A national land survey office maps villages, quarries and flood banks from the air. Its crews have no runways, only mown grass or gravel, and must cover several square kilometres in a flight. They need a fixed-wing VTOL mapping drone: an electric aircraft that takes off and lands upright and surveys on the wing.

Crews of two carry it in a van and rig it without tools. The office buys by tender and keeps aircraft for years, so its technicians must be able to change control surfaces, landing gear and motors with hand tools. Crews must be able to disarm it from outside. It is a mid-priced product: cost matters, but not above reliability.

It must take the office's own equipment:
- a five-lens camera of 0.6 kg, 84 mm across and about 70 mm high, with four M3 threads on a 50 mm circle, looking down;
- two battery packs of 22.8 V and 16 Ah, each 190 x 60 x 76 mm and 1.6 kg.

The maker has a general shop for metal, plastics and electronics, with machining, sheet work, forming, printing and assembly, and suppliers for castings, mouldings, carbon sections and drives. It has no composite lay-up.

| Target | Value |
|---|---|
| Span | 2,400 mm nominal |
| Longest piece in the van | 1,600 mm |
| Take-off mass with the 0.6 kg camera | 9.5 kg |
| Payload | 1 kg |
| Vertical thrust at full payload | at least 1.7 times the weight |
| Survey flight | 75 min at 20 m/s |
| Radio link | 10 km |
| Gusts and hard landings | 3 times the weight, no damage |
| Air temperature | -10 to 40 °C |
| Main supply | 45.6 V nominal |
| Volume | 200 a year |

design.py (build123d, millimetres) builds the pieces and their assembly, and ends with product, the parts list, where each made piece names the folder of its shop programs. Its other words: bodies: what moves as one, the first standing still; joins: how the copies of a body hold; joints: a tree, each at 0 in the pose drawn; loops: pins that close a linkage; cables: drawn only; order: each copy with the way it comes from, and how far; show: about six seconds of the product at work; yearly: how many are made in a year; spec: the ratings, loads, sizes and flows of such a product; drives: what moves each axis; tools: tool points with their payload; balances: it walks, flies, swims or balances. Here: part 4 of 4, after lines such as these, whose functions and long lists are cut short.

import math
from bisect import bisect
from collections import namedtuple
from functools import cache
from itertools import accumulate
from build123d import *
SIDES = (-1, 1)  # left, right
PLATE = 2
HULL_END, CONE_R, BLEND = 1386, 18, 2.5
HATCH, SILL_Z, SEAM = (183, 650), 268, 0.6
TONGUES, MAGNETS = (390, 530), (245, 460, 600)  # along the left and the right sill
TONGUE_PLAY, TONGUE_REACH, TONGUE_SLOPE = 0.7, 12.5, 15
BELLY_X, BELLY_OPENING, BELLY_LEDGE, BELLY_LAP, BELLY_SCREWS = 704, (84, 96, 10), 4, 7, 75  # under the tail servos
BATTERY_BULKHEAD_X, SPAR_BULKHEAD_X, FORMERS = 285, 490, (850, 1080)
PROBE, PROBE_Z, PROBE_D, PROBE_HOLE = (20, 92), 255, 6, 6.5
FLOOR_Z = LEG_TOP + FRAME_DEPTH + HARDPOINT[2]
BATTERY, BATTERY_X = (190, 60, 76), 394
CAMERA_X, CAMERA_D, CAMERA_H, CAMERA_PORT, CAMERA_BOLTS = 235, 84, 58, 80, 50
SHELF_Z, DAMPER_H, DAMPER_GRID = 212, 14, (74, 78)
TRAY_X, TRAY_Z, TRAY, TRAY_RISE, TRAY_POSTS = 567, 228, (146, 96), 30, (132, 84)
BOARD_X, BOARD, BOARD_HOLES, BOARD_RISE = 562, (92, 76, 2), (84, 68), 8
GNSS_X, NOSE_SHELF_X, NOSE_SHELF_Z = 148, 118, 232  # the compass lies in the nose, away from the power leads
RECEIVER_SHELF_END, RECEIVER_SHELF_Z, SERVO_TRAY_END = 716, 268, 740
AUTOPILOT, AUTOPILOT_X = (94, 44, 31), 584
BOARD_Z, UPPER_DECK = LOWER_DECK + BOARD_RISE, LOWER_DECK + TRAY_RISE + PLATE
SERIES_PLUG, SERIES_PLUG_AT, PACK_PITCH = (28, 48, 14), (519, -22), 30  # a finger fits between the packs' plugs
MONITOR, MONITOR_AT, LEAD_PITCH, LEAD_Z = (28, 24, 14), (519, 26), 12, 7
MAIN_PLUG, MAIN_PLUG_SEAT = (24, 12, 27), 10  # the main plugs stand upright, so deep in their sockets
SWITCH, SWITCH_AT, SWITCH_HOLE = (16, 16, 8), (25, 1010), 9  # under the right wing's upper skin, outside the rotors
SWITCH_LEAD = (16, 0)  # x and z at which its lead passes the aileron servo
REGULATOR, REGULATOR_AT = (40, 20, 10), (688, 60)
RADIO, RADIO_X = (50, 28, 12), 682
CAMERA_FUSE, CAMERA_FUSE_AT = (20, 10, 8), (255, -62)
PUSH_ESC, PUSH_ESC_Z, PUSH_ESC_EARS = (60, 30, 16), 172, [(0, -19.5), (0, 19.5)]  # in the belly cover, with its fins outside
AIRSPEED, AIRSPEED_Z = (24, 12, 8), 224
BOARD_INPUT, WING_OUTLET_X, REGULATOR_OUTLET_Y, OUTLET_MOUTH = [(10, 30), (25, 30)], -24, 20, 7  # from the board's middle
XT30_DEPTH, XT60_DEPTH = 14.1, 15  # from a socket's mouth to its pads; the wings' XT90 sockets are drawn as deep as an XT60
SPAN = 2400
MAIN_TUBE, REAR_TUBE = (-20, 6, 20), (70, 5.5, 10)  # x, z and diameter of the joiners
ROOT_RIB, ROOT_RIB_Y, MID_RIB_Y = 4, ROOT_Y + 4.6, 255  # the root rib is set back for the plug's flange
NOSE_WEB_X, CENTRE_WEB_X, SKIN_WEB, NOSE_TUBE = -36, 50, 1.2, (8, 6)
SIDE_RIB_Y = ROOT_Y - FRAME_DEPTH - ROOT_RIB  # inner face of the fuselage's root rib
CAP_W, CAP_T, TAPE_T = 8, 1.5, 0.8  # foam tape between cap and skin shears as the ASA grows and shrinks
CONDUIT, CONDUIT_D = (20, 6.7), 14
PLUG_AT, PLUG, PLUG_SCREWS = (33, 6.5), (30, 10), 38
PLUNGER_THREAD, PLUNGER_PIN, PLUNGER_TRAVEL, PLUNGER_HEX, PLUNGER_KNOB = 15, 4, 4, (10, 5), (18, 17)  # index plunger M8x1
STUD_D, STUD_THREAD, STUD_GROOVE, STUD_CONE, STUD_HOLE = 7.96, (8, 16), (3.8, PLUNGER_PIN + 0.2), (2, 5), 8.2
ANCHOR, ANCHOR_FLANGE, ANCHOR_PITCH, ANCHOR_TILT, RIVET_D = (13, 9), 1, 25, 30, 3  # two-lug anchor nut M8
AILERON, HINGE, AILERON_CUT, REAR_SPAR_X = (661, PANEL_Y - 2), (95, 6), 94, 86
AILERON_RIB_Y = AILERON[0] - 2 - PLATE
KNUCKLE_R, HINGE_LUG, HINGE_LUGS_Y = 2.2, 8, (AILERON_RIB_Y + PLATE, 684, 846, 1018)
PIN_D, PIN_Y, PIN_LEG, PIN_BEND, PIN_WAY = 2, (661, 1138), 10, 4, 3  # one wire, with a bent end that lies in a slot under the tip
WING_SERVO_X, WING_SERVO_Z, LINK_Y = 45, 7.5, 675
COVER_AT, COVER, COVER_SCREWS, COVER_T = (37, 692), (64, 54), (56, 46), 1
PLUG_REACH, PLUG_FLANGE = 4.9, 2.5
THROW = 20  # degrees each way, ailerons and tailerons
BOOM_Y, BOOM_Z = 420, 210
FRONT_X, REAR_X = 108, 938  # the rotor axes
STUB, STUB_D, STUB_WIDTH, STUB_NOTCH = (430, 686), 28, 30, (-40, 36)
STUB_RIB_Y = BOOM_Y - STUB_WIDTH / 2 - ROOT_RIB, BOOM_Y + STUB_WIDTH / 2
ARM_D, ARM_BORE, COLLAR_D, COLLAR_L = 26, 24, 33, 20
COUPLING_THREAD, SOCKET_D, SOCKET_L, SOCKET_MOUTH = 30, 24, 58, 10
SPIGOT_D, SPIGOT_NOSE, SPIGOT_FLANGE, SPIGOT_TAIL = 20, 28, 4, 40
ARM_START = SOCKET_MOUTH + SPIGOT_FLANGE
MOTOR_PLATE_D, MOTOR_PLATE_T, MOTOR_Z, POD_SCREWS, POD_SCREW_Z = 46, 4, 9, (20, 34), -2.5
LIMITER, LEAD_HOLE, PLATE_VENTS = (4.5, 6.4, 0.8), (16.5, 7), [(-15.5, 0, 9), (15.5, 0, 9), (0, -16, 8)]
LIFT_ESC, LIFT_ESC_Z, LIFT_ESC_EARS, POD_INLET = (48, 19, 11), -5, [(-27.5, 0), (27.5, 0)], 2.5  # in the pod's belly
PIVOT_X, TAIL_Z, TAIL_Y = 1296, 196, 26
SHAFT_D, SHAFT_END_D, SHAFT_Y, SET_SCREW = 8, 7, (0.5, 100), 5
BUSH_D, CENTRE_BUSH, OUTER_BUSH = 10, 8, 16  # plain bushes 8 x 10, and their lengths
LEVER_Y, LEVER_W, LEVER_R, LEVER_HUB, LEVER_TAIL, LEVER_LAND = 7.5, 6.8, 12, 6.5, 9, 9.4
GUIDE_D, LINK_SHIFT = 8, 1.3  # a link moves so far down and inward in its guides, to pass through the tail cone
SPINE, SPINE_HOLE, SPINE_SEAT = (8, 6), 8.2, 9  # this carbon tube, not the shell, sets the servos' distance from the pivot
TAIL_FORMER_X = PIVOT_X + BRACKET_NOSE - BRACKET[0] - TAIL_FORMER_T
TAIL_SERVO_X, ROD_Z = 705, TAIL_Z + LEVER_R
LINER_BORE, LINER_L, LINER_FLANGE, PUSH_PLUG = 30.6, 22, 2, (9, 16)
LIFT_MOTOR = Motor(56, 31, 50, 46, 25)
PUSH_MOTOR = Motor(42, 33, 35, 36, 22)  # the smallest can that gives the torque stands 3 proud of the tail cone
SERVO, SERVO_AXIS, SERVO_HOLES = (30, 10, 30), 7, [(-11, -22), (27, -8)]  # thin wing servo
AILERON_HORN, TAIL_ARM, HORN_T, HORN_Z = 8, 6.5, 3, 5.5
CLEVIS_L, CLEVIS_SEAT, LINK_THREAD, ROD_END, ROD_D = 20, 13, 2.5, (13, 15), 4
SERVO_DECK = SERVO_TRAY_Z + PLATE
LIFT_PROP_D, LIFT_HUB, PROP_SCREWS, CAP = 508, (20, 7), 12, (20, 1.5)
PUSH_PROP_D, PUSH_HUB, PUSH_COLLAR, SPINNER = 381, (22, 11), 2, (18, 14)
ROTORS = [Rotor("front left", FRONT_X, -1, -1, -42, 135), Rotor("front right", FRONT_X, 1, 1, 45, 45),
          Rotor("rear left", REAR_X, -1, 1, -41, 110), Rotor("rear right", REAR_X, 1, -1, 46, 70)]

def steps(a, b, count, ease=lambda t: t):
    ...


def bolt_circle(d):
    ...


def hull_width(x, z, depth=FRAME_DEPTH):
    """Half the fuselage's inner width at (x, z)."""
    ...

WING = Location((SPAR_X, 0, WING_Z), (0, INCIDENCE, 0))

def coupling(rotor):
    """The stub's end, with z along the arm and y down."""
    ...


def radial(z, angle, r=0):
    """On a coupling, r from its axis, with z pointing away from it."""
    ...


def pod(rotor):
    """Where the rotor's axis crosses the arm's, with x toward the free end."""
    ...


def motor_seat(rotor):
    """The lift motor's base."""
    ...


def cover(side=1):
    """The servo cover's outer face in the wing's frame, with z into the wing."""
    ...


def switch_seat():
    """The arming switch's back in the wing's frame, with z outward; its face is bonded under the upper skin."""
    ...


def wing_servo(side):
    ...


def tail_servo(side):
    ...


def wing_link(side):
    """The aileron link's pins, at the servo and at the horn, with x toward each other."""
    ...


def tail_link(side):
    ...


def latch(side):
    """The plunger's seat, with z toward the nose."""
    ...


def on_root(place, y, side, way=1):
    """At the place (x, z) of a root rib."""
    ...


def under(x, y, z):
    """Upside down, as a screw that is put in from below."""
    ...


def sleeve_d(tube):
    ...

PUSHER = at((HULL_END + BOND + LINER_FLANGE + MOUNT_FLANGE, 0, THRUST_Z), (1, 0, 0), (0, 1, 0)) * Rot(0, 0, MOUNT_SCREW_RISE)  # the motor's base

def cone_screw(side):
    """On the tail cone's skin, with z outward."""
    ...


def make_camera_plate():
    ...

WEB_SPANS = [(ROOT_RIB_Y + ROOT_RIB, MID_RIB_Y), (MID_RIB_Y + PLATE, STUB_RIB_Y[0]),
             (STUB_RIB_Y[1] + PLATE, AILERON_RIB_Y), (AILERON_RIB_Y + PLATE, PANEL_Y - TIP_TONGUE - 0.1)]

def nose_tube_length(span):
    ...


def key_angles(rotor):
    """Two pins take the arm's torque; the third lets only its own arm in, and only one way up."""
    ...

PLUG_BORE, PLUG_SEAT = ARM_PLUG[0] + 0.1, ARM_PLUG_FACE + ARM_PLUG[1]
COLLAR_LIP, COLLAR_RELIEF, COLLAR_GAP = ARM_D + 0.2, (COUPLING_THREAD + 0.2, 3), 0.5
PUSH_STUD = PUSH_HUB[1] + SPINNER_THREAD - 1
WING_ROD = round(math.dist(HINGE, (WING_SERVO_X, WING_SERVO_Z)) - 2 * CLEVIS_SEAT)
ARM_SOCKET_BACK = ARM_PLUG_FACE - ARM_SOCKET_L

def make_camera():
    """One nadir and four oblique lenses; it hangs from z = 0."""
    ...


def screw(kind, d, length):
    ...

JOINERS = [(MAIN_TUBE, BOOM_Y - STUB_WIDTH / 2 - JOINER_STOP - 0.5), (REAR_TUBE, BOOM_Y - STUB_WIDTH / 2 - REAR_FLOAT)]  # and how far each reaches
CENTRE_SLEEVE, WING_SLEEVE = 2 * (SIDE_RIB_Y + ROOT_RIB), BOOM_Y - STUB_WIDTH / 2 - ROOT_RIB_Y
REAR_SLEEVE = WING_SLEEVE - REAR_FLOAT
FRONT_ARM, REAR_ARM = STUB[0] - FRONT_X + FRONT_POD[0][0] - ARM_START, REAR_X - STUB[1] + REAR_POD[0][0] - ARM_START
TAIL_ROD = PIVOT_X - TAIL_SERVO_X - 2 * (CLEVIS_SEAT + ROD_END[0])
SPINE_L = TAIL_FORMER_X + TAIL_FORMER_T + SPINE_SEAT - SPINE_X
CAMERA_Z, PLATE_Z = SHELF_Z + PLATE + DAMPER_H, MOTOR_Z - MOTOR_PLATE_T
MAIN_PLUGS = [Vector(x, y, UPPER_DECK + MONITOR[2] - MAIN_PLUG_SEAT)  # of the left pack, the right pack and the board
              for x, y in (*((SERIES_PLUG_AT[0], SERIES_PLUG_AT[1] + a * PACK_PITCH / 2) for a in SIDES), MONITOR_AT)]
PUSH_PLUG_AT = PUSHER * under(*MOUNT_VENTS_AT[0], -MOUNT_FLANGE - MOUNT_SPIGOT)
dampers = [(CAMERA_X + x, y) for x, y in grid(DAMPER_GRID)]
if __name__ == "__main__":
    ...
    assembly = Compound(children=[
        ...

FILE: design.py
        *[under(x, y, SHELF_Z) * screw("button", 3, 6) for x, y in dampers],  # Lower damper screw
        *[Pos(x, y, CAMERA_Z + PLATE) * screw("button", 3, 6) for x, y in dampers],  # Upper damper screw
        Pos(CAMERA_X, 0, CAMERA_Z) * make_camera_plate(),  # Camera plate-1
        Pos(CAMERA_X, 0, CAMERA_Z) * make_camera(),  # Camera-1
        *[Pos(CAMERA_X + x, y, CAMERA_Z + PLATE) * screw("button", 3, 8) for x, y in bolt_circle(CAMERA_BOLTS)],  # Camera screw
    ])


# ================================================================ pieces
def made(material, finish, *names):
    return {name: {"folder": name.lower().replace(" ", "_"), "material": material, "finish": finish} for name in names}


def standard(size, *names):
    return {name: {"bought": size} for name in names}


def unit(what, material, finish, grams, threads=()):
    return {"bought": what, "material": material, "finish": finish, "grams": grams, **({"threads": list(threads)} if threads else {})}


def thread(d, pitch, z0, z1, spot=(0, 0), male=False):
    return {"male": male, "d": d, "pitch": pitch, "from": [*spot, z0], "to": [*spot, z1]}


def carbon_tube(d, bore, length, more=""):
    grams = round(1.55e-3 * math.pi / 4 * (d * d - bore * bore) * length, 1)
    return unit(f"carbon fibre tube {d:g} x {bore} x {length:.0f}{more}", "carbon fibre", "#202022 plastic", grams)


def abs_tube(d, bore, length):
    return unit(f"ABS tube {d} x {bore} x {length}", "ABS", "white plastic", round(1.05e-3 * math.pi / 4 * (d * d - bore * bore) * length, 1))


def clevis(hand):
    tapped = {"male": False, "d": LINK_THREAD, "pitch": 0.45, "from": [CLEVIS_L, 0, 0], "to": [9, 0, 0]}
    return unit(f"aluminium clevis M2.5 {hand} hand, for a 2 mm pin", "aluminium", "aluminium", 0.5, [tapped])


def rod_end(hand):
    return unit(f"threaded pushrod end M2.5 {hand} hand, for a 2 mm bore", "stainless steel", "stainless steel", 0.8, [thread(LINK_THREAD, 0.45, 0, ROD_END[0], male=True)])


def post(length):
    tapped = min(length / 2, 6)
    return unit(f"hexagon standoff M3 x {length}, female-female, 5.5 across flats, brass", "brass", "brass", round(0.17 * length, 1),
                [thread(3, 0.5, 0, tapped), thread(3, 0.5, length, length - tapped)])


def handed(*names):
    return [f"{hand} {name}" for name in names for hand in ("Left", "Right")]


LIFT_NAME = "brushless outrunner motor 5018, 170 rpm/V, 0.095 ohm, 12S, 35 A peak, 22 A continuous"
PUSH_NAME = "brushless outrunner motor 3520, 190 rpm/V, 0.26 ohm, 12S, 20 A peak, with Hall index and two drive pins"
WING_SERVO_NAME, TAIL_SERVO_NAME = (f"thin digital servo 30 x 10 x 30, metal gears, 7.4 V, {stall} N m" for stall in (0.9, 1.0))
PILOT_NAME = "autopilot 5 V 3 W with gyros, accelerometers, barometer and 14 pulse outputs"
PLUNGER_NAME = "index plunger M8x1, pin 4, travel 4, no rest position"
BAYS = "Root", "Mid", "Inner", "Outer"
WEBS, NOSE_TUBES = [f"{bay} web" for bay in BAYS], [f"{bay} nose tube" for bay in BAYS]
SKIN_WEBS = [*(f"{bay} {kind} web" for kind in ("nose", "centre", "rear") for bay in BAYS[:3]), "Outer centre web"]
SEAM_STRAPS = [*(f"{bay} back strap" for bay in ("Nose", "Waist", "Boom", "Tail")), *(f"{bay} belly strap" for bay in ("Nose", "Front", "Mid", "Bay", "Waist"))]
SPIGOTS = [f"{rotor.name.capitalize()} spigot" for rotor in ROTORS]
PIECES = {
    **made("ASA", "white plastic", *handed("shell", "upper skin", "lower skin"), "Hatch", *SKIN_WEBS),
    **made("phenolic laminate", "black plastic", "Nose bulkhead", "Battery bulkhead", "Spar bulkhead", "Rear bulkhead", "Waist former",
           "Boom former", "Tail former", "Sill", "Hatch frame", "Battery floor", "Camera shelf", "Camera plate", "Receiver shelf",
           "Servo tray", "Lower tray", "Upper tray", "Root rib", "Mid rib", "Inner stub rib", "Outer stub rib", "Aileron rib",
           *WEBS, "Stub web", "Rear spar", "Nose shelf"),
    **made("phenolic laminate", "white paint", "Servo cover", "Cone liner"),
    **made("PA12", "white paint", *handed("tip", "aileron", "taileron", "front fairing", "rear fairing"), "Belly cover"),
    **made("PA12", "white plastic", *handed("servo frame"), "Hatch tongue", "Front lug", "Rear lug", "Probe bush", "Skid", "Belly frame",
           "Servo carrier", "Hinge lug", "Keel core", *SEAM_STRAPS),
    **made("PA12", "#202022 paint", "Front pod", "Rear pod"),
    **made("aluminium 7075-T6", "#d8d8d8 paint", *handed("leg")),
    **made("aluminium 7075-T6", "aluminium", "Stub tube", "Tail lever"),
    **made("aluminium 6061-T6", "aluminium", "Hardpoint", "Latch block", "Coupling socket", *SPIGOTS, "Collar", "Motor plate",
           "Propeller cap", "Tail bracket", "Pusher mount", "Spinner nut"),
    **made("stainless steel 303", "stainless steel", "Latch stud", "Tail shaft"),
    **made("stainless steel 304", "stainless steel", "Hinge pin"),
    **made("FR4", "green plastic", "Distribution board"),
    **made("phenolic laminate", "black plastic", "Floor stringer"),
    **standard("ISO7380 M4x14", "Leg screw"),
    **standard("ISO7380 M3x12", "Propeller screw", "Pod screw"),
    **standard("ISO7380 M3x10", "Latch screw", "Bracket screw"),
    **standard("ISO7380 M3x8", "Mount screw", "Camera screw"),
    **standard("ISO7380 M3x6", "Tray screw", "Lower damper screw", "Upper damper screw"),
    **standard("ISO7380 M3x5", "Standoff screw", "Board screw"),

    **standard("ISO4762 M3x10", "Pusher screw"),
    **standard("ISO10642 M3x8", "Motor screw"),
    **standard("ISO4026 M3x5", "Lever set screw"),
    **standard("TAPPING 2.2x6.5", "Connector screw", "Cover screw", "Belly screw", "Aileron servo screw", "Tail servo screw",
               "Lift controller screw", "Pusher controller screw"),
    **standard("TAPPING 2.2x9.5", "Shoe screw"),
    **standard("TAPPING 2.9x6.5", "Hinge screw"),
    **standard("TAPPING 2.9x9.5", "Lug screw"),
    **standard("ISO4032 M2.5", "Link nut"),
    **standard("RIVET 3x5", "Anchor rivet"),
    **standard("ISO2338 2x6", "Clevis pin"),
    **standard("ISO2338 3x6", "Key pin", "Hatch pin"),
    **standard("ISO2338 3x8", "Stub pin"),
    **standard("ISO2338 2x4", "Plug pin", "Arm pin"),
    **standard("MAGNET 8x2", "Magnet"),
    **standard("ORING 17x1.5", "Spigot seal"),
    **standard("ORING 26x1.5", "Collar lock"),
    **standard("ORING 25x2.5", "Collar ring"),
    **{f"{name} {kind}": carbon_tube(sleeve_d(joiner), joiner[2] + 0.1, length, lay)
       for name, joiner, in_wing, lay in (("Main", MAIN_TUBE, WING_SLEEVE, ", wound at 45 degrees"), ("Rear", REAR_TUBE, REAR_SLEEVE, ""))
       for kind, length in (("centre sleeve", CENTRE_SLEEVE), ("sleeve", in_wing))},
    **{name: carbon_tube(t[2], t[2] - 2, 2 * reach) for name, (t, reach) in zip(("Main joiner", "Rear joiner"), JOINERS)},
    "Front arm": carbon_tube(ARM_D, ARM_BORE, FRONT_ARM, ", drilled for two pins"),
    "Rear arm": carbon_tube(ARM_D, ARM_BORE, REAR_ARM, ", drilled for two pins"),
    "Aileron pushrod": unit(f"turnbuckle rod M2.5 x {WING_ROD}, right and left hand", "stainless steel", "stainless steel", 1,
                            [thread(LINK_THREAD, 0.45, z, WING_ROD / 2 + a * 1.5, male=True) for z, a in zip((0, WING_ROD), SIDES)]),
    "Tail spine": carbon_tube(*SPINE, SPINE_L),
    **{name: abs_tube(*NOSE_TUBE, nose_tube_length(span)) for name, span in zip(NOSE_TUBES, WEB_SPANS)},
    "Tail pushrod": carbon_tube(ROD_D, 2, TAIL_ROD),
    **{name: unit(f"pultruded carbon fibre strip {CAP_W} x {CAP_T}", "carbon fibre", "#202022 plastic", 17) for name in handed("upper spar cap", "lower spar cap")},
    **{name: unit(f"double-sided acrylic foam tape {CAP_W} x {TAPE_T}", "foam", "grey rubber", 4) for name in handed("upper spar tape", "lower spar tape")},
    "Clevis": clevis("right"),
    "Left-hand clevis": clevis("left"),
    "Rod end": rod_end("right"),
    "Left-hand rod end": rod_end("left"),
    "Stud nut": unit("two-lug anchor lock nut M8 with nylon insert, rivet holes at 25", "steel", "zinc steel", 7, [thread(STUD_THREAD[0], 1.25, 0, ANCHOR[1])]),
    "Joiner stop": unit("nylon end plug 20 x 2", "PA6", "black plastic", 0.7),
    "Leg spacer": unit("aluminium spacer 4.3 x 12 x 1.3", "aluminium", "aluminium", 0.4),
    "Pod sleeve": unit("flanged bond-in compression limiter for M3, 4.5 x 7.5, grooved", "brass", "brass", 0.6),
    "Lead bush": unit("nylon cable bush for a 7 hole, 4 long", "PA6", "black plastic", 0.1),
    "Stub bush": unit("nylon cable bush for a 12 hole, 4 long", "PA6", "black plastic", 0.1),
    "Pusher lead bush": unit("nylon cable bush for a 7 hole, 21 long", "PA6", "black plastic", 0.2),
    "Tail washer": unit("PTFE washer 8.2 x 12 x 0.7", "PTFE", "white plastic", 0.1),
    "Centre bush": unit(f"self-lubricating polymer sleeve bush {SHAFT_D} x {BUSH_D} x {CENTRE_BUSH}", "acetal", "grey plastic", 0.3),
    "Outer bush": unit(f"self-lubricating polymer sleeve bush {SHAFT_D} x {BUSH_D} x {OUTER_BUSH}", "acetal", "grey plastic", 0.6),
    "Board standoff": post(BOARD_RISE),
    "Tray standoff": post(TRAY_RISE),
    "Plunger": unit(PLUNGER_NAME, "steel", "blackened steel", 6, [thread(8, 1, -1, -PLUNGER_THREAD, male=True)]),
    "Plunger pin": unit(PLUNGER_NAME, "steel", "black plastic", 6),
    "Damper": unit("silicone vibration damper 13 x 14 with two M3 inserts", "silicone", "grey rubber", 3,
                   [thread(3, 0.5, 0, 5), thread(3, 0.5, DAMPER_H, DAMPER_H - 5)]),
    "Battery strap": unit("hook-and-loop battery strap 20 x 450", "fabric", "black fabric", 9),
    "Lift motor base": unit(LIFT_NAME, "aluminium", "dark grey paint", 25, [thread(3, 0.5, 0, 4, p) for p in bolt_circle(LIFT_MOTOR.bolts)]),
    "Lift stator": unit(LIFT_NAME, "copper", "copper", 149),
    "Lift bearing": unit(LIFT_NAME, "steel", "steel", 2),
    "Lift bell": unit(LIFT_NAME, "aluminium", "#8c8c8e paint", 87,
                      [thread(3, 0.5, LIFT_MOTOR.height, LIFT_MOTOR.height - 4, (a * PROP_SCREWS / 2, 0)) for a in SIDES]),
    "Pusher motor base": unit(PUSH_NAME, "aluminium", "dark grey paint", 24, [thread(3, 0.5, 0, 4, p) for p in bolt_circle(PUSH_MOTOR.bolts)]),
    "Pusher stator": unit(PUSH_NAME, "copper", "copper", 112),
    "Pusher bearing": unit(PUSH_NAME, "steel", "steel", 2),
    "Pusher bell": unit(PUSH_NAME, "aluminium", "#58585a paint", 82,
                        [thread(6, 1, PUSH_MOTOR.height + PUSH_COLLAR + PUSH_STUD, PUSH_MOTOR.height + PUSH_COLLAR + 6, male=True)]),
    "CW propeller": unit("carbon propeller 20 x 6.5, clockwise", "carbon fibre", "#2a2a2c plastic", 32),
    "CCW propeller": unit("carbon propeller 20 x 6.5, anticlockwise", "carbon fibre", "#2a2a2c plastic", 32),
    "Pusher propeller": unit("carbon pusher propeller 15 x 8, with two holes for drive pins", "carbon fibre", "#161618 plastic", 36),
    "Aileron servo": unit(WING_SERVO_NAME, "aluminium", "dark red paint", 23),
    "Aileron servo arm": unit(WING_SERVO_NAME, "steel", "steel", 2),
    "Tail servo": unit(TAIL_SERVO_NAME, "aluminium", "dark red paint", 24),
    "Tail servo arm": unit(TAIL_SERVO_NAME, "steel", "steel", 2),
    "Lift controller": unit("brushless speed controller 12S 50 A, potted, finned, with settable current limits", "aluminium", "black paint", 24),
    "Pusher controller": unit("brushless speed controller 12S 60 A, potted, finned, with phase sockets and propeller parking", "aluminium", "dark grey paint", 48),
    "Pusher socket": unit("keyed round connector, 3 x 30 A and 3 signal contacts", "PA6", "yellow plastic", 4),
    "Camera fuse": unit("in-line fuse holder with a 2 A fuse", "PA6", "black plastic", 3),
    "Root socket": unit("wing connector socket, 2 x 90 A and 9 signal contacts", "PA6", "yellow plastic", 9),
    "Root plug": unit("wing connector plug, 2 x 90 A and 9 signal contacts", "PA6", "yellow plastic", 9),
    "Arm socket": unit("round connector socket, 2 x 40 A and 2 signal contacts", "PA6", "black plastic", 5),
    "Arm plug": unit("round connector plug, 2 x 40 A and 2 signal contacts", "PA6", "black plastic", 5),
    "Battery": unit("lithium polymer battery 6S HV, 22.8 V 16000 mAh, with protection board and thermistor", "lithium polymer", "#30343c plastic", 1600),
    "Series plug": unit("anti-spark series block with two 200 A sockets and a 200 A fuse", "PA6", "yellow plastic", 44),
    "Main plug": unit("keyed battery plug with 8 mm contacts, 2 x 200 A", "PA6", "yellow plastic", 12),
    "Power monitor": unit("in-line power module 60 V 200 A, measuring voltage and current, with a 200 A socket", "ABS", "black plastic", 26),
    "Servo regulator": unit("step-down regulator 60 V to 7.4 V 8 A", "aluminium", "dark blue paint", 18),
    "Avionics regulator": unit("step-down regulator 60 V to 5.3 V 5 A", "aluminium", "dark blue paint", 16),
    "Autopilot": unit(PILOT_NAME, "ABS", "#303032 plastic", 62),
    "Autopilot sockets": unit(PILOT_NAME, "brass", "brass", 12),
    "Arming switch": unit("sealed arming push switch with lamp, 5 V", "ABS", "red plastic", 4),
    "Radio": unit("telemetry and video radio 5 V 3 W, 10 km, with aerial", "aluminium", "dark grey paint", 42),
    "Satellite receiver": unit("satellite receiver with compass, 5 V 0.5 W", "ABS", "black plastic", 30),
    "Airspeed sensor": unit("differential pressure sensor 5 V", "ABS", "black plastic", 4),
    "Pitot tube": unit("pitot-static tube 6 x 72", "aluminium", "black paint", 5),
    "Camera": unit("five-lens oblique survey camera 7.4 V 10 W", "aluminium", "dark grey paint", 600,
                   [thread(3, 0.5, 0, -7, p) for p in bolt_circle(CAMERA_BOLTS)]),
}
PIECES["Coupling socket"]["threads"] = [thread(COUPLING_THREAD, 1, SOCKET_MOUTH, 0, male=True)]
PIECES["Latch stud"]["threads"] = [thread(STUD_THREAD[0], 1.25, -STUD_THREAD[1], 0, male=True)]
PIECES["Collar"]["threads"] = [thread(COUPLING_THREAD, 1, COLLAR_GAP, ARM_START - COLLAR_RELIEF[1])]


# ================================================================ copies, joins and joints
def one(*names, k=1):
    return [f"{name}-{k}" for name in names]


def several(name, count, k=1):
    """The k-th set of count copies."""
    return [f"{name}-{count * (k - 1) + n + 1}" for n in range(count)]


def join(kind, these, those):
    return [[a, b, kind] for a in these for b in those]


def xyz(vector):
    return [round(v, 4) for v in vector]


def point(frame, *local):
    return xyz((frame * Pos(*local)).position)


def way(frame, *local):
    return xyz((frame * Pos(*local)).position - frame.position)


WINGS = list(zip((1, 2), SIDES, ("Left", "Right")))  # number of the copy, side, hand
ARMS = list(enumerate(ROTORS, 1))
SHELLS, STRINGERS = one(*handed("shell")), several("Floor stringer", 2)
SILL_MAGNETS, HATCH_MAGNETS = (several("Magnet", len(MAGNETS), k) for k in (1, 2))


def arm_copies(k, rotor):
    """The tube, the pod and the propeller of one arm."""
    end, n = ("Front", k) if rotor.x == FRONT_X else ("Rear", k - 2)
    return *one(f"{end} arm", f"{end} pod", k=n), f"{'CW' if rotor.hand < 0 else 'CCW'} propeller-{(k + 1) // 2}"


def wing_joins(k, hand):
    skins, frame, tip = one(f"{hand} upper skin", f"{hand} lower skin"), one(f"{hand} servo frame"), one(f"{hand} tip")
    caps, tapes = (one(f"{hand} upper spar {kind}", f"{hand} lower spar {kind}") for kind in ("cap", "tape"))
    fairings, lugs = one(f"{hand} front fairing", f"{hand} rear fairing"), several("Hinge lug", len(HINGE_LUGS_Y), k)
    inner_ribs, outer_ribs = one("Root rib", "Mid rib", "Inner stub rib", k=k), one("Outer stub rib", "Aileron rib", k=k)
    return [
        *join("glue", skins[:1], skins[1:] + frame + fairings[1:]),
        *([tape, face, "glue"] for tape, *faces in zip(tapes, skins, caps) for face in faces),
        *join("glue", skins, inner_ribs + outer_ribs + one("Rear spar", *SKIN_WEBS, *NOSE_TUBES, k=k) + tip + fairings[:1]),
        *join("glue", caps, one(*WEBS, k=k)),  # the webs' tenons bear in the ribs' mortises
        *join("glue", one("Stub web", k=k), one("Stub tube", "Inner stub rib", "Outer stub rib", k=k)),
        *join("glue", inner_ribs, one("Main sleeve", k=k)),
        one("Root rib", "Rear sleeve", k=k) + ["glue"],  # it is waxed where it slides in the other two ribs
        one("Joiner stop", "Main sleeve", k=k) + ["glue"],
        *join("glue", one("Rear spar", k=k), lugs), [f"Aileron rib-{k}", lugs[0], "glue"],
        *join("glue", fairings, one("Stub tube", "Inner stub rib", "Outer stub rib", k=k)),
        *join("glue", one("Stub tube", k=k), [f"{name}-{n}" for name in ("Coupling socket", "Arm socket") for n in (k, k + 2)]),
        *join("glue", one("Stub tube", k=k), several("Stub bush", 2, k)),
        *([fairing, f"Coupling socket-{n}", "glue"] for fairing, n in zip(fairings, (k, k + 2))),
        *join("glue", one("Root rib", k=k + 2), one(f"{hand} shell", "Main centre sleeve", "Rear centre sleeve")),
        [f"Front lug-{k}", "Main centre sleeve-1", "glue"], [f"Rear lug-{k}", "Rear centre sleeve-1", "glue"],
        *join("glue", one("Tail pushrod", k=k), one("Rod end", "Left-hand rod end", k=k)),
        [f"{hand} taileron-1", f"Tail shaft-{k}", "glue"]]


def arm_joins(k, rotor):
    (arm, housing, _), spigot = arm_copies(k, rotor), one(SPIGOTS[k - 1])
    return [*join("glue", [arm], [housing, *spigot, *several("Arm pin", 2, k)]), *join("glue", spigot, one("Arm plug", "Plug pin", k=k)),
            *join("press", one("Coupling socket", k=k), several("Key pin", 3, k) + one("Stub pin", k=k)), [*one("Lead bush", "Motor plate", k=k), "glue"],
            *join("glue", [housing], several("Pod sleeve", 4, k))]


# Screws and plungers in tapped metal, and the spinner nut, get medium thread-locker, which is not listed
JOINS = [
    [*SHELLS, "glue"],
    *join("glue", SHELLS, one("Nose bulkhead", "Battery bulkhead", "Spar bulkhead", "Rear bulkhead", "Waist former", "Boom former", "Tail former",
                              "Sill", "Battery floor", "Camera shelf", "Receiver shelf", "Servo tray", "Hardpoint", "Probe bush",
                              "Belly frame", "Nose shelf", "Cone liner", "Keel core", *SEAM_STRAPS)),
    ["Keel core-1", "Tail former-1", "glue"],
    ["Right upper skin-1", "Arming switch-1", "glue"],
    *join("glue", ["Pusher mount-1"], one("Pusher lead bush", "Pusher socket")),
    *join("glue", ["Battery floor-1"], one("Hardpoint", "Battery bulkhead", "Spar bulkhead")),
    *join("glue", STRINGERS, one("Battery floor", "Hardpoint", "Battery bulkhead", "Spar bulkhead")),
    *([stringer, shell, "glue"] for stringer, shell in zip(STRINGERS, SHELLS)),
    ["Receiver shelf-1", "Rear bulkhead-1", "glue"], ["Nose shelf-1", "Nose bulkhead-1", "glue"],
    *join("glue", ["Sill-1"], one("Battery bulkhead", "Spar bulkhead") + SILL_MAGNETS),
    *join("glue", ["Hatch frame-1"], ["Hatch-1", *several("Hatch tongue", 2), *several("Hatch pin", 2), *HATCH_MAGNETS]),
    *([a, b, "magnet"] for a, b in zip(SILL_MAGNETS, HATCH_MAGNETS)),
    *join("glue", ["Tail spine-1"], one("Tail bracket", "Servo carrier")),
    *join("glue", ["Upper tray-1"], one("Autopilot", "Series plug", "Power monitor")),
    *join("glue", ["Servo tray-1"], one("Servo regulator", "Avionics regulator")),
    ["Receiver shelf-1", "Radio-1", "glue"], ["Nose shelf-1", "Satellite receiver-1", "glue"], ["Camera shelf-1", "Camera fuse-1", "glue"],
    ["Nose bulkhead-1", "Airspeed sensor-1", "glue"], ["Probe bush-1", "Pitot tube-1", "glue"],
    *join("tie", several("Battery strap", 2), [*several("Battery", 2), "Battery floor-1"]),
    # the main plugs are pushed in by hand, and held by the grip of their contacts
    *([socket, plug, "press"] for socket, plug in zip(one("Series plug", "Series plug", "Power monitor"), several("Main plug", 3))),
    *join("press", ["Tail bracket-1"], one("Centre bush") + several("Outer bush", 2)),
    *([fork, pin, "press"] for fork, pin in zip(several("Clevis", 4) + several("Left-hand clevis", 4), several("Clevis pin", 8))),
    *(j for k, _, hand in WINGS for j in wing_joins(k, hand)),
    *(j for k, rotor in ARMS for j in arm_joins(k, rotor))]

BODIES, JOINTS, LOOPS, DRIVES = {"airframe": []}, [], [], []


def hinge(name, copies, at, axis, on="airframe", **more):
    BODIES[name] = copies
    JOINTS.append({"name": name, "type": "hinge", "on": on, "moves": name, "at": at, "axis": axis, **more})


def control(name, copies, pivot, servo, k, link, pins, rated, peak, speed):
    """A control surface, with the servo arm and the pushrod that work it."""
    kind, side = servo.split()[0], SIDES[k - 1]
    hinge(name, copies, pivot, [0, 1, 0], range=[-THROW, THROW])
    hinge(f"{name} servo", one(f"{servo} arm", k=k), xyz((wing_servo if kind == "Aileron" else tail_servo)(side).position), [0, 1, 0])
    rod = one(f"{kind} pushrod", *(("Rod end", "Left-hand rod end") if kind == "Tail" else ()), k=k)
    hinge(f"{name} link", [*rod, *one("Clevis", "Left-hand clevis", "Link nut", "Clevis pin", k=link), f"Clevis pin-{link + 4}"],
          xyz(pins[0].position), [0, 1, 0], f"{name} servo")
    LOOPS.append({"between": [f"{name} link", name], "at": xyz(pins[1].position), "axis": [0, 1, 0]})
    DRIVES.append({"joint": name, "by": one(servo, f"{servo} arm", k=k), "rated": rated, "peak": peak, "speed": speed})


for k, rotor in ARMS:
    hinge(f"{rotor.name} rotor", [arm_copies(k, rotor)[2], *one("Lift bell", "Propeller cap", k=k), *several("Propeller screw", 2, k)],
          point(motor_seat(rotor), 0, 0, LIFT_MOTOR.height / 2), way(pod(rotor), 0, 0, rotor.hand))
    DRIVES.append({"joint": f"{rotor.name} rotor", "by": one("Lift stator", "Lift bell", k=k), "rated": 1.2, "peak": 1.9, "speed": 41400})
hinge("pusher", one("Pusher bell", "Pusher propeller", "Spinner nut"), point(PUSHER, 0, 0, PUSH_MOTOR.height / 2), [1, 0, 0])  # its drag tightens the nut
DRIVES.append({"joint": "pusher", "by": one("Pusher stator", "Pusher bell"), "rated": 0.6, "peak": 1.0, "speed": 45000})
for k, side, hand in WINGS:
    control(f"{hand.lower()} aileron", one(f"{hand} aileron"), point(WING, HINGE[0], side * sum(AILERON) / 2, HINGE[1]),
            "Aileron servo", k, k, wing_link(side), 0.5, 0.9, 480)
    control(f"{hand.lower()} taileron", [f"{hand} taileron-1", *one("Tail shaft", "Tail lever", "Lever set screw", k=k)], [PIVOT_X, side * LEVER_Y, TAIL_Z],
            "Tail servo", k, k + 2, tail_link(side), 0.9, 1.6, 260)
    BODIES[f"{hand.lower()} wing latch"] = one("Plunger pin", k=k)
    JOINTS.append({"name": f"{hand.lower()} wing latch", "type": "slide", "on": "airframe", "moves": f"{hand.lower()} wing latch",
                   "at": point(latch(side), 0, 0, 0), "axis": way(latch(side), 0, 0, 1), "range": [0, PLUNGER_TRAVEL]})


# ================================================================ order of assembly
FORE, AFT, LEFT, RIGHT, ABOVE, BELOW = [-1, 0, 0], [1, 0, 0], [0, -1, 0], [0, 1, 0], [0, 0, 1], [0, 0, -1]


def put(copies, direction=None, travel=40):
    return {"put": copies, **({"from": direction, "travel": travel} if direction else {})}


def lead(copies, *moves):
    """Put in by several straight moves, given from the place outward as (direction, travel)."""
    return {"put": copies, "path": [xyz(Vector(direction) * travel) for direction, travel in moves]}


def group(name, *members):
    return {"group": name, "steps": list(members)}


def wing_steps(k, side, hand):
    out, inward, down, aft = [0, side, 0], [0, -side, 0], way(WING, 0, 0, -1), way(WING, 1, 0, 0)
    bushes, rod = several("Stub bush", 2, k), wing_link(side)[0]
    front, rear = ([put(one(f"{hand} {end} fairing"), direction, 130), put(one("Arm socket", k=n), direction), put(one("Coupling socket", k=n), direction, 80),
                    *(put([pin], way(coupling(ROTORS[n - 1]) * radial(0, a), 0, 0, 1)) for pin, a in zip(several("Key pin", 3, n), key_angles(ROTORS[n - 1]))),
                    put(one("Stub pin", k=n), BELOW)] for n, end, direction in ((k, "front", FORE), (k + 2, "rear", AFT)))
    return [
        group(f"{hand} stub", put(one("Stub tube", k=k)), put(bushes[:1], inward), put(bushes[1:], out), put(one("Stub web", k=k), FORE, 80)),
        group(f"{hand} root", put(one("Root rib", k=k)), put(one("Stud nut", k=k), out), put(several("Anchor rivet", 2, k), inward),
              put(one("Main sleeve", "Rear sleeve", "Root web", k=k), out), put(one("Mid rib", k=k), out, 170), put(one("Mid web", k=k), out),
              put(one("Inner stub rib", "Joiner stop", k=k), out)),
        group(f"{hand} outer spar", put(one("Outer stub rib", k=k)), *(put(one(name, k=k), out) for name in ("Inner web", "Aileron rib", "Outer web"))),
        group(f"{hand} aileron link", put(one("Aileron pushrod", k=k)), put(one("Left-hand clevis", k=k), way(rod, -1, 0, 0)),
              put(one("Link nut", k=k), way(rod, 1, 0, 0)), put(one("Clevis", k=k), way(rod, 1, 0, 0))),
        group(f"{hand} rear spar", put(one("Rear spar", k=k)), put(several("Hinge lug", len(HINGE_LUGS_Y), k), aft)),
        group(f"{hand} wing", *(put(one(f"{hand} upper {name}"), *move) for name, *move in (("skin",), ("spar tape", down), ("spar cap", down))),
              *([put(["Arming switch-1"], down)] if side > 0 else []),
              put([f"@{hand} root"], down, 50), put([f"@{hand} stub"], down, 60), *rear, put([f"@{hand} outer spar"], down),
              put([*one(*SKIN_WEBS, *NOSE_TUBES, k=k), f"@{hand} rear spar"], down), put(one(f"{hand} servo frame"), down),
              *(put(one(f"{hand} lower {name}"), down) for name in ("spar cap", "spar tape", "skin")), *front, put(one(f"{hand} tip"), out),
              put(one("Aileron servo", "Aileron servo arm", k=k), down), put(several("Aileron servo screw", 2, k), down),
              put(one(f"{hand} aileron"), aft),
              {**put(one("Hinge pin", k=k), out, SPAN / 2 - PIN_Y[0]), "turn": {"at": xyz(on_root(HINGE, PIN_Y[1], side).position), "axis": RIGHT, "angle": 90}},
              put(one("Hinge screw", k=k), down),
              put([f"@{hand} aileron link"], down), lead([f"Clevis pin-{k}", f"Clevis pin-{k + 4}"], (out, 7), (down, 30)),
              put(one("Latch stud", "Root plug", k=k), inward), put(several("Connector screw", 2, k), inward),
              put(one("Servo cover", k=k), way(WING * cover(side), 0, 0, -1)), put(several("Cover screw", 4, k), way(WING * cover(side), 0, 0, -1)))]


def arm_steps(k, rotor):
    arm, housing, _ = arm_copies(k, rotor)
    out, inward, up, down = way(coupling(rotor), 0, 0, 1), way(coupling(rotor), 0, 0, -1), way(pod(rotor), 0, 0, 1), way(pod(rotor), 0, 0, -1)
    ring = [put(one("Collar ring", k=k), out, FRONT_ARM)] if rotor.x == FRONT_X else []
    return [
        group(f"{rotor.name} drive", put([*one("Lift motor base", "Lift stator", "Lift bell", k=k), *several("Lift bearing", 2, k)]),
              put(one("Motor plate", k=k), down), put(several("Motor screw", 4, k), down), put(one("Lead bush", k=k), down)),
        group(f"{rotor.name} collar", put(one("Collar", k=k)), put(one("Collar lock", k=k), inward)),
        group(f"{rotor.name} arm", put(one(SPIGOTS[k - 1])), put(one("Arm plug", k=k), inward), put(one("Plug pin", k=k), ABOVE),
              put(one("Spigot seal", k=k), inward), put([f"@{rotor.name} collar"], out, 60), put([arm], out, 50), *ring, put([housing], out),
              put(several("Arm pin", 2, k), down), put(several("Pod sleeve", 4, k), down), put([f"@{rotor.name} drive"], up), put(several("Pod screw", 4, k), down),
              put(one("Lift controller", k=k), down), put(several("Lift controller screw", 2, k), down))]


def tail_steps():
    return [
        group("servo tray", put(["Servo tray-1"]), put(one("Servo carrier", "Servo regulator", "Avionics regulator"), ABOVE),
              *(put(one("Tail servo", "Tail servo arm", k=k), BELOW) for k in (1, 2)), put(several("Tail servo screw", 4), BELOW)),
        group("tail drive", put(["Tail bracket-1"]), put(["Centre bush-1"], RIGHT), put(["Tail former-1"], FORE),
              put(several("Bracket screw", 2) + ["Tail spine-1"], FORE), put(["Keel core-1"], FORE, 740),
              put(["Boom former-1"], FORE, 450), put(["Waist former-1"], FORE, 220), put(["@servo tray"], FORE, 110),
              put(several("Clevis", 2, 2), AFT), lead(["Clevis pin-3"], (LEFT, 7), (BELOW, 20)), lead(["Clevis pin-4"], (RIGHT, 7), (BELOW, 20)),
              put(["Rear bulkhead-1"], FORE)),
        *(group(f"{hand} tail link", put(one("Tail lever", k=k)), put(one("Left-hand clevis", k=k + 2), FORE),
                put(one("Clevis pin", k=k + 6), [0, side, 0]), *(put(one(name, k=k), FORE) for name in ("Left-hand rod end", "Tail pushrod", "Rod end")),
                put(one("Link nut", k=k + 2), FORE)) for k, side, hand in WINGS),
        *(group(f"{hand} tail half", put(one("Tail shaft", k=k)), put(one(f"{hand} taileron"), [0, side, 0], 90), put(one("Tail washer", k=k), [0, -side, 0]))
          for k, side, hand in WINGS),
        group("belly cover", put(["Belly cover-1"]), put(["Pusher controller-1"], ABOVE), put(several("Pusher controller screw", 2), ABOVE)),
        group("pusher drive", put([*one("Pusher motor base", "Pusher stator", "Pusher bell"), *several("Pusher bearing", 2)]),
              put(["Pusher mount-1"], FORE), put([*several("Pusher screw", 4), "Pusher lead bush-1"], FORE), put(["Pusher socket-1"], FORE))]


def side_rib_steps(k, side, hand):
    out, inward = [0, side, 0], [0, -side, 0]
    return group(f"{hand} side rib", put(one("Root rib", k=k + 2)), put(one("Latch block", "Root socket", k=k), inward),
                 put(several("Latch screw", 2, k), out), put(several("Connector screw", 2, k + 2), inward))


HATCH_TILT = {"at": [0, -round(max(hull_width(x, SILL_Z, 0) for x in steps(*HATCH, 12)), 1), SILL_Z], "axis": AFT, "angle": 0.9}  # frees its pins
ORDER = [
    *tail_steps(),
    *(side_rib_steps(*wing) for wing in WINGS),
    *(step for wing in WINGS for step in wing_steps(*wing)),
    *(step for arm in ARMS for step in arm_steps(*arm)),
    group("centre section", put(["@Right side rib"]), put(one("Main centre sleeve", "Rear centre sleeve"), LEFT),
          put(one("Front lug", "Rear lug", k=2), LEFT, 140), put(one("Front lug", "Rear lug"), LEFT, 100)),
    group("floor", put(["Battery floor-1"]), put(["Hardpoint-1"], BELOW), put(STRINGERS, BELOW)),
    group("camera shelf", put(["Camera shelf-1"]), put(several("Damper", 4) + ["Camera fuse-1"], ABOVE), put(several("Lower damper screw", 4), BELOW)),
    group("receiver shelf", put(["Receiver shelf-1"]), put(["Radio-1"], ABOVE)),
    group("nose shelf", put(["Nose shelf-1"]), put(["Satellite receiver-1"], ABOVE)),
    group("nose bulkhead", put(["Nose bulkhead-1"]), put(["Airspeed sensor-1"], FORE)),
    group("sill", put(["Sill-1"]), put(SILL_MAGNETS, ABOVE)),
    group("hatch", put(["Hatch-1"]), put(["Hatch frame-1"], BELOW), put(HATCH_MAGNETS + several("Hatch tongue", 2) + several("Hatch pin", 2), BELOW)),
    group("lower tray", put(["Lower tray-1"]), put(several("Board standoff", 4) + several("Tray standoff", 4), ABOVE),
          put(several("Standoff screw", 8), BELOW)),
    group("upper tray", put(["Upper tray-1"]), put(one("Autopilot", "Autopilot sockets", "Series plug", "Power monitor"), ABOVE)),
    group("camera", put(["Camera-1"]), put(["Camera plate-1"], ABOVE), put(several("Camera screw", 4), ABOVE)),
    put(["Right shell-1"]),
    put(["@centre section"], LEFT, 220),
    put(["@tail drive"], LEFT, 260),
    put(["@nose bulkhead", *one("Battery bulkhead", "Spar bulkhead", "Belly frame")], LEFT, 220),
    put(one(*SEAM_STRAPS), LEFT, 130),
    put(["@camera shelf", "@receiver shelf", "@nose shelf", "@sill", "@floor"], LEFT, 220),
    put(["@Left side rib"], LEFT),
    put(["Left shell-1"], LEFT, 130),
    put(["Probe bush-1"], ABOVE), put(["Pitot tube-1"], FORE, 100),
    put(["Skid-1"], [0.4, 0, -1], 15), put(several("Shoe screw", 2), BELOW), put(several("Leg spacer", 4), BELOW), put(["Cone liner-1"], AFT),
    # each link goes in through the open tail cone and is screwed into its front clevis; the outer bush then catches its lever
    *(step for k, side, hand in WINGS for step in (
        lead([f"@{hand} tail link"], (AFT, 20), ([0, -side, -1], LINK_SHIFT), (AFT, HULL_END - TAIL_SERVO_X)), put(one("Outer bush", k=k), [0, side, 0]))),
    put([*one("Left leg", "Right leg"), "@belly cover"], BELOW), put(several("Leg screw", 4) + several("Belly screw", 2), BELOW),
    put(["@pusher drive"], AFT, 50),
    *(step for k, side, hand in WINGS for step in (
        put(one("Mount screw", k=k), way(cone_screw(side), 0, 0, 1)), put([f"@{hand} tail half"], [0, side, 0], 90),
        put(one("Lever set screw", k=k), BELOW))),  # it is started in its lever on the bench, and only run home here
    put(["@lower tray"], ABOVE, 130), put(several("Lug screw", 8), ABOVE, 130),
    put(["Distribution board-1"], ABOVE, 130), put(several("Board screw", 4), ABOVE, 130),
    put(["@upper tray"], ABOVE, 100), put(several("Tray screw", 4), ABOVE, 100),
    put(["@camera"], ABOVE, 180), put(several("Upper damper screw", 4), ABOVE, 120),
    put(one("Main joiner", "Rear joiner"), LEFT, 540),
    *(step for k, side, hand in WINGS for step in (
        put([f"@{hand} wing"], [0, side, 0], 320),
        lead(one("Plunger", "Plunger pin", k=k), (way(latch(side), 0, 0, 1), 20), ([0, -side, 0], 40), (ABOVE, 150)))),
    *(step for k, rotor in ARMS for step in (
        put([f"@{rotor.name} arm"], way(coupling(rotor), 0, 0, 1), 50), put([arm_copies(k, rotor)[2]], way(pod(rotor), 0, 0, 1)),
        put(one("Propeller cap", k=k), way(pod(rotor), 0, 0, 1)), put(several("Propeller screw", 2, k), way(pod(rotor), 0, 0, 1)))),
    put(["Pusher propeller-1"], AFT), put(["Spinner nut-1"], AFT),
    put(several("Battery", 2), ABOVE, 180), {"put": several("Battery strap", 2), "in_place": "threaded"},
    put(several("Main plug", 3), ABOVE, 90),
    {**lead(["@hatch"], (RIGHT, TONGUE_REACH + 1.5), (ABOVE, 100)), "turn": HATCH_TILT}]


# ================================================================ cables
# Rails:
#   45.6 V (52.2 V charged), 142 A peak: two 6S packs, each on a 200 A plug > anti-spark series block with 200 A fuse > power monitor > distribution board, in thin-wall 8 AWG;
#     the block is soldered to the monitor on the bench, and the board's lead plugs into the monitor, which gives the autopilot voltage and current for its low-battery return
#   7.4 V, 8 A: 3 A fuse on the board > servo regulator > the autopilot's servo rail > four servos (1.5 A stalled), and through a 2 A fuse the camera (1.4 A)
#   5.3 V, 5 A: 2 A fuse on the board > avionics regulator > autopilot > radio, satellite receiver, airspeed sensor, power monitor and arming switch
# Drives:
#   lift motors: three phases (14 AWG) from a 50 A controller in the pod, which limits them to 35 A and its feed to 30 A; the feed (thin-wall 14 AWG) and the throttle run
#     through the arm plug, the stub tube and the root plug to the board's XT90 (60 A peak a wing, thin-wall 10 AWG, 80 A fuse) and the autopilot's outputs 5 to 8
#   pusher, 20 A peak: three phases and the Hall index, through the socket on its mount, from the 60 A controller in the belly cover, fed by the board's rear XT60
#     (30 A fuse); output 9. It runs only in flight, and the controller parks the blades level before the aircraft lands
#   aileron servos: outputs 1 and 2, through the root plugs; taileron servos: outputs 3 and 4
#   the arming switch, wired through the right root plug, stops all five motors, and pulling either pack's plug isolates them
RED, BLACK, LOOM = "red rubber", "black rubber", "grey rubber"
POLES = ((-1, RED), (1, BLACK))
SERVO_CORES = ((-1.25, BLACK), (0, RED), (1.25, "white rubber"))  # return, supply and pulse, side by side


def cable(d, finish, start, *stops, end, frame=Pos()):
    """A cable that leaves along start, runs smoothly through the stops and arrives along end; all are given in that frame."""
    stops = [Vector(p) for p in stops]
    ways = [Vector(start), *((b - a).normalized() + (c - b).normalized() for a, b, c in zip(stops, stops[1:], stops[2:])), Vector(end)]
    return {"d": d, "finish": finish, "through": [["airframe", point(frame, *p), way(frame, *w.normalized())] for p, w in zip(stops, ways)]}

def power_cables():
    py, (mx, my), z, top = SERIES_PLUG_AT[1], MONITOR_AT, UPPER_DECK + LEAD_Z, FLOOR_Z + PLATE + BATTERY[2]
    outlet, rear = BOARD_Z + BOARD[2] + 4, BOARD_X + BOARD[0] / 2 + OUTLET_MOUTH
    for a, colour in POLES:
        for s in SIDES:
            pack, plug = MAIN_PLUGS[s > 0] + (a * LEAD_PITCH / 2, 0, MAIN_PLUG[2]), point(on_root(PLUG_AT, SIDE_RIB_Y - 7, s), 10 * a, 0, 0)
            foot, reach = Vector(470 - a * LEAD_PITCH / 2, 14 * s + pack.Y / 2, top), (pack.X - 470 + a * LEAD_PITCH / 2) / 2
            yield cable(5, colour, ABOVE, foot, (foot.X, foot.Y, pack.Z - 6), (pack.X - reach, (foot.Y + pack.Y) / 2, pack.Z + reach), pack, end=BELOW)
            mouth = Vector(BOARD_X + WING_OUTLET_X + 5.45 * a, s * (BOARD[1] / 2 + OUTLET_MOUTH), outlet)
            yield cable(4, colour, (0, s, 0), mouth - (0, s * XT60_DEPTH, 0), mouth - (0, s * 3, 0), mouth, plug, end=(0, s, 0))
            yield cable(2, colour, AFT, (rear - XT30_DEPTH, s * REGULATOR_OUTLET_Y + 2.5 * a, outlet - 1), (640, s * 36 + 2.5 * a, 238),
                        (REGULATOR_AT[0] - REGULATOR[0] / 2, s * REGULATOR_AT[1] + 2.5 * a, SERVO_DECK + 4), end=AFT)
        bore, x, y, edge = mx - a * LEAD_PITCH / 2, BOARD_X + BOARD_INPUT[a > 0][0], BOARD_INPUT[a > 0][1], TRAY[1] / 2
        back = MAIN_PLUGS[2].Z + MAIN_PLUG[2]
        yield cable(5, colour, RIGHT, (bore, py + SERIES_PLUG[1] / 2, z), (bore, my - MONITOR[1] / 2, z), end=RIGHT)
        yield cable(5, colour, ABOVE, (bore, my, back), (bore, my + 14, back + 14), (bore, my + 28, back), (bore + 2, my + 29, z - 2),
                    ((bore + x) / 2, edge + 25 + 3.5 * a, UPPER_DECK - 5), (x, edge, UPPER_DECK - 6), (x, y, BOARD_Z + BOARD[2]), end=BELOW)
        yield cable(3.5, colour, AFT, (rear - XT60_DEPTH, 3.6 * a, outlet), (rear, 3.6 * a, outlet), *((x, y + 3.6 * a, z) for x, y, z in (
            (633, -6, 243), (645, -15, 229), (644, -20, 202), (651, -20, 185), (668, -13, 181), (BELLY_X - 20, -4, PUSH_ESC_Z))), end=(1, 0.3, -1))
    socket = PUSH_PLUG_AT.position
    for d, dy, dz in ((2.6, -1.45, -0.85), (2.6, 1.45, -0.85), (2.6, 0, 1.7), (1.2, 0, -2.5)):  # three phases and the index
        yield cable(d, BLACK, (1, 0, 1), (BELLY_X + 20 - 1.5 * dz, dy, PUSH_ESC_Z), *((x, dy, z + dz) for x, z in (
            (BELLY_X + 50, 181), (FORMERS[0], 180), (FORMERS[1], 182), (TAIL_FORMER_X - 20, TAIL_Z - 12.5),
            (PIVOT_X + 15, TAIL_Z - 12.5))), socket + (-PUSH_PLUG[1], dy, dz), end=AFT)
        yield cable(0.9 * d, BLACK, AFT, *((x, socket.Y + 0.9 * dy, socket.Z + 0.9 * dz) for x in (socket.X, PUSHER.position.X)), end=AFT)


def signal_cables():
    face, z = AUTOPILOT[1] / 2, UPPER_DECK + 6

    def aft(s, x, *stops, end, core=(2.5, LOOM), frame=Pos()):
        """From the autopilot, down the tray's side and through the rear bulkhead."""
        return cable(*core, (0, s, 0), (x, s * face, z), (x + 8, s * 50, z - 4), (x + 30, s * 58, 244), (HATCH[1] + 1, s * 46, 243), *stops, end=end, frame=frame)

    def forward(x, *stops, end):
        """From the autopilot along the left battery."""
        return cable(2.5, LOOM, LEFT, (x, -face, z), (x - 6, -52, z - 5), (SPAR_BULKHEAD_X + 1, -70, 232), (330, -72, 226), (BATTERY_BULKHEAD_X + 1, -58, 228),
                     *stops, end=end)

    for s in SIDES:
        yield cable(3.5, LOOM, (0, s, 0), (548, s * face, z), (552, s * 54, z - 6), (560, s * 66, 232), point(on_root(PLUG_AT, SIDE_RIB_Y - 7, s), 0, 0, 0), end=(0, s, 0))
        yield aft(s, 580, (674, s * 49, 241), (REGULATOR_AT[0], s * (REGULATOR_AT[1] - 4), SERVO_DECK + REGULATOR[2]), end=BELOW)
        for dx, colour in SERVO_CORES:
            yield aft(s, 586, (674, s * 36, 237), (TAIL_SERVO_X - 16, s * 34, ROD_Z + TAIL_ARM + SERVO[1] / 2), end=BELOW, core=(1.2, colour), frame=Pos(dx, 0, 0))
    yield cable(2.5, LOOM, LEFT, (592, -face, z), (600, -50, z - 4), (622, -58, 244), (644, -42, 224), (644, -32, 202), (651, -30, 186), (668, -22, 181),
                (BELLY_X - 18, -12, PUSH_ESC_Z), end=(1, 0.3, -1))
    yield cable(2.5, LOOM, RIGHT, (598, face, z), (602, 42, z - 1), (614, 54, 258), (634, 52, 251), (HATCH[1] + 1, 42, 250), (672, 40, 254),  # under the sill
                (RADIO_X, 39, RECEIVER_SHELF_Z), (RADIO_X, 30, RECEIVER_SHELF_Z + 8), (RADIO_X, RADIO[1] / 2, RECEIVER_SHELF_Z + 6), end=LEFT)
    yield cable(2, LOOM, AFT, (MONITOR_AT[0] + MONITOR[0] / 2, MONITOR_AT[1] - 2, z - 3), (542, face, z - 3), end=LEFT)
    (fx, fy), fz = CAMERA_FUSE_AT, SHELF_Z + PLATE + 5
    yield forward(542, (fx + CAMERA_FUSE[0] / 2, fy, fz), end=FORE)
    yield cable(2.5, LOOM, FORE, (fx - CAMERA_FUSE[0] / 2, fy, fz), (CAMERA_X, fy + 10, fz + 1), (CAMERA_X, -CAMERA_D / 2, fz + 2), end=RIGHT)
    yield forward(545, (CAMERA_X, -66, 236), (HATCH[0] - 1, -40, 244), (160, -40, 239), (155, -38, 228), (166, -27, AIRSPEED_Z),
                  (HATCH[0] - 6, -AIRSPEED[0] / 2, AIRSPEED_Z), end=RIGHT)
    yield forward(539, (CAMERA_X, -60, 240), (HATCH[0] + 10, -20, 243), (GNSS_X + 23, -6, NOSE_SHELF_Z + 7), end=FORE)
    for a in SIDES:  # pitot and static hoses
        yield cable(2.5, "clear rubber", AFT, (PROBE[1], 1.4 * a, PROBE_Z), (106, 3 * a, 240), (NOSE_SHELF_X + 6, 4 * a, AIRSPEED_Z),
                    (HATCH[0] - PLATE - AIRSPEED[2], 4 * a, AIRSPEED_Z), end=AFT)


def wing_cables(s):
    out, (x, z), port, plug = (0, s, 0), CONDUIT, BOOM_Y - SPIGOT_D / 2, ROOT_RIB_Y - PLUG_FLANGE + 7
    for a in SIDES:  # feed and throttle of the front and the rear arm
        back = (WING.inverse() * Pos(STUB[a > 0] + a * ARM_SOCKET_BACK, s * BOOM_Y, BOOM_Z)).position
        yield cable(5.2, BLACK, out, (PLUG_AT[0] + 10 * a, s * plug, PLUG_AT[1]),
                    *((x + 2.65 * a, s * y, z - 0.5) for y in (MID_RIB_Y - 20, MID_RIB_Y + 20, port - 30, port - 2, port + 3)),
                    (x + 8 * a, s * (BOOM_Y + 1), z), (x + 24 * a, s * (BOOM_Y + 3), z + a), back, end=way(WING.inverse(), a, 0, 0), frame=WING)
    for dx, colour in SERVO_CORES:
        yield cable(1.2, colour, out, (PLUG_AT[0], s * plug, PLUG_AT[1]),
                    *((x, s * y, z + 3.7) for y in (MID_RIB_Y - 20, MID_RIB_Y + 20, STUB_RIB_Y[1] + 10)), (x, s * (AILERON_RIB_Y - 20), z),
                    (x, s * (AILERON_RIB_Y + 6), z), (x + 5, s * (LINK_Y + HORN_Z), z), end=out, frame=WING * Pos(dx, 0, 0))
    if s > 0:  # the arming switch's lead, under the others and under the servo's lug
        u, w = SWITCH_LEAD
        yield cable(1.8, LOOM, out, (PLUG_AT[0], plug, PLUG_AT[1] - 3),
                    *((x, y, z - 4.1) for y in (MID_RIB_Y - 20, MID_RIB_Y + 20, port - 30, STUB_RIB_Y[1] + 10)),
                    (x, AILERON_RIB_Y - 20, z - 2.5), (x, AILERON_RIB_Y + 9, z - 2.5), (u, COVER_AT[1] - 4, w), (u, COVER_AT[1] + 30, w),
                    (switch_seat() * Pos(0, -SWITCH[1] / 2, 3)).position, end=out, frame=WING)


def arm_cables(rotor):
    plug = (pod(rotor).inverse() * coupling(rotor) * Pos(0, 0, PLUG_SEAT)).position
    yield cable(5.2, BLACK, AFT, plug, (-110, 0, 0), (-55, 0, 1), (-28, 0, 1), (-10, 0, LIFT_ESC_Z), end=(1, 0, -0.6), frame=pod(rotor))
    for x, dy in ((-1.35, -0.8), (0, 1.55), (1.35, -0.8)):
        y, r = LEAD_HOLE[0] + dy, PLATE_Z - LIFT_ESC_Z
        bend = [(x * (1 + a / 2), y - r + r * math.cos(a), PLATE_Z - r * math.sin(a)) for a in steps(math.pi / 2, 0, 5)]
        yield cable(2.6, BLACK, RIGHT, *bend, (x, y, MOTOR_Z), (x, y, MOTOR_Z + 5.5), end=ABOVE, frame=pod(rotor))


CABLES = [*power_cables(), *signal_cables(), *(c for s in SIDES for c in wing_cables(s)), *(c for rotor in ROTORS for c in arm_cables(rotor))]

ROTOR_JOINTS = [f"{rotor.name} rotor" for rotor in ROTORS]
product = {
    "name": "Fixed-wing VTOL mapping drone",
    "yearly": 200,
    "pieces": PIECES,
    "bodies": BODIES,
    "joins": JOINS,
    "joints": JOINTS,
    "loops": LOOPS,
    "drives": DRIVES,
    "tools": [{"on": "Camera plate-1", "at": [CAMERA_X, 0, CAMERA_Z - CAMERA_H / 2], "payload_kg": 1}],
    "balances": True,
    "cables": CABLES,
    "order": ORDER,
    "show": [
        {"move": dict.fromkeys(ROTOR_JOINTS, 1080), "seconds": 1.5, "steady": True},
        {"move": {**dict.fromkeys(ROTOR_JOINTS, 2160), "pusher": 1080}, "seconds": 1.5, "steady": True},
        *({"move": {"pusher": 1800 + 720 * n, "left aileron": roll, "right aileron": -roll, "left taileron": pitch + roll / 2,
                    "right taileron": pitch - roll / 2}, "seconds": 0.8, "steady": True}
          for n, (roll, pitch) in enumerate(((THROW, 0), (-THROW, 0), (0, -THROW), (0, 0))))],
    "spec": {"grams": 9500, "size": [None, SPAN, None], "volts": 45.6,
             "loads": [{"on": "Motor plate-1", "newtons": 60, "way": way(pod(ROTORS[0]), 0, 0, 1)}]},  # a rotor's full thrust, on the longer kind of arm
}
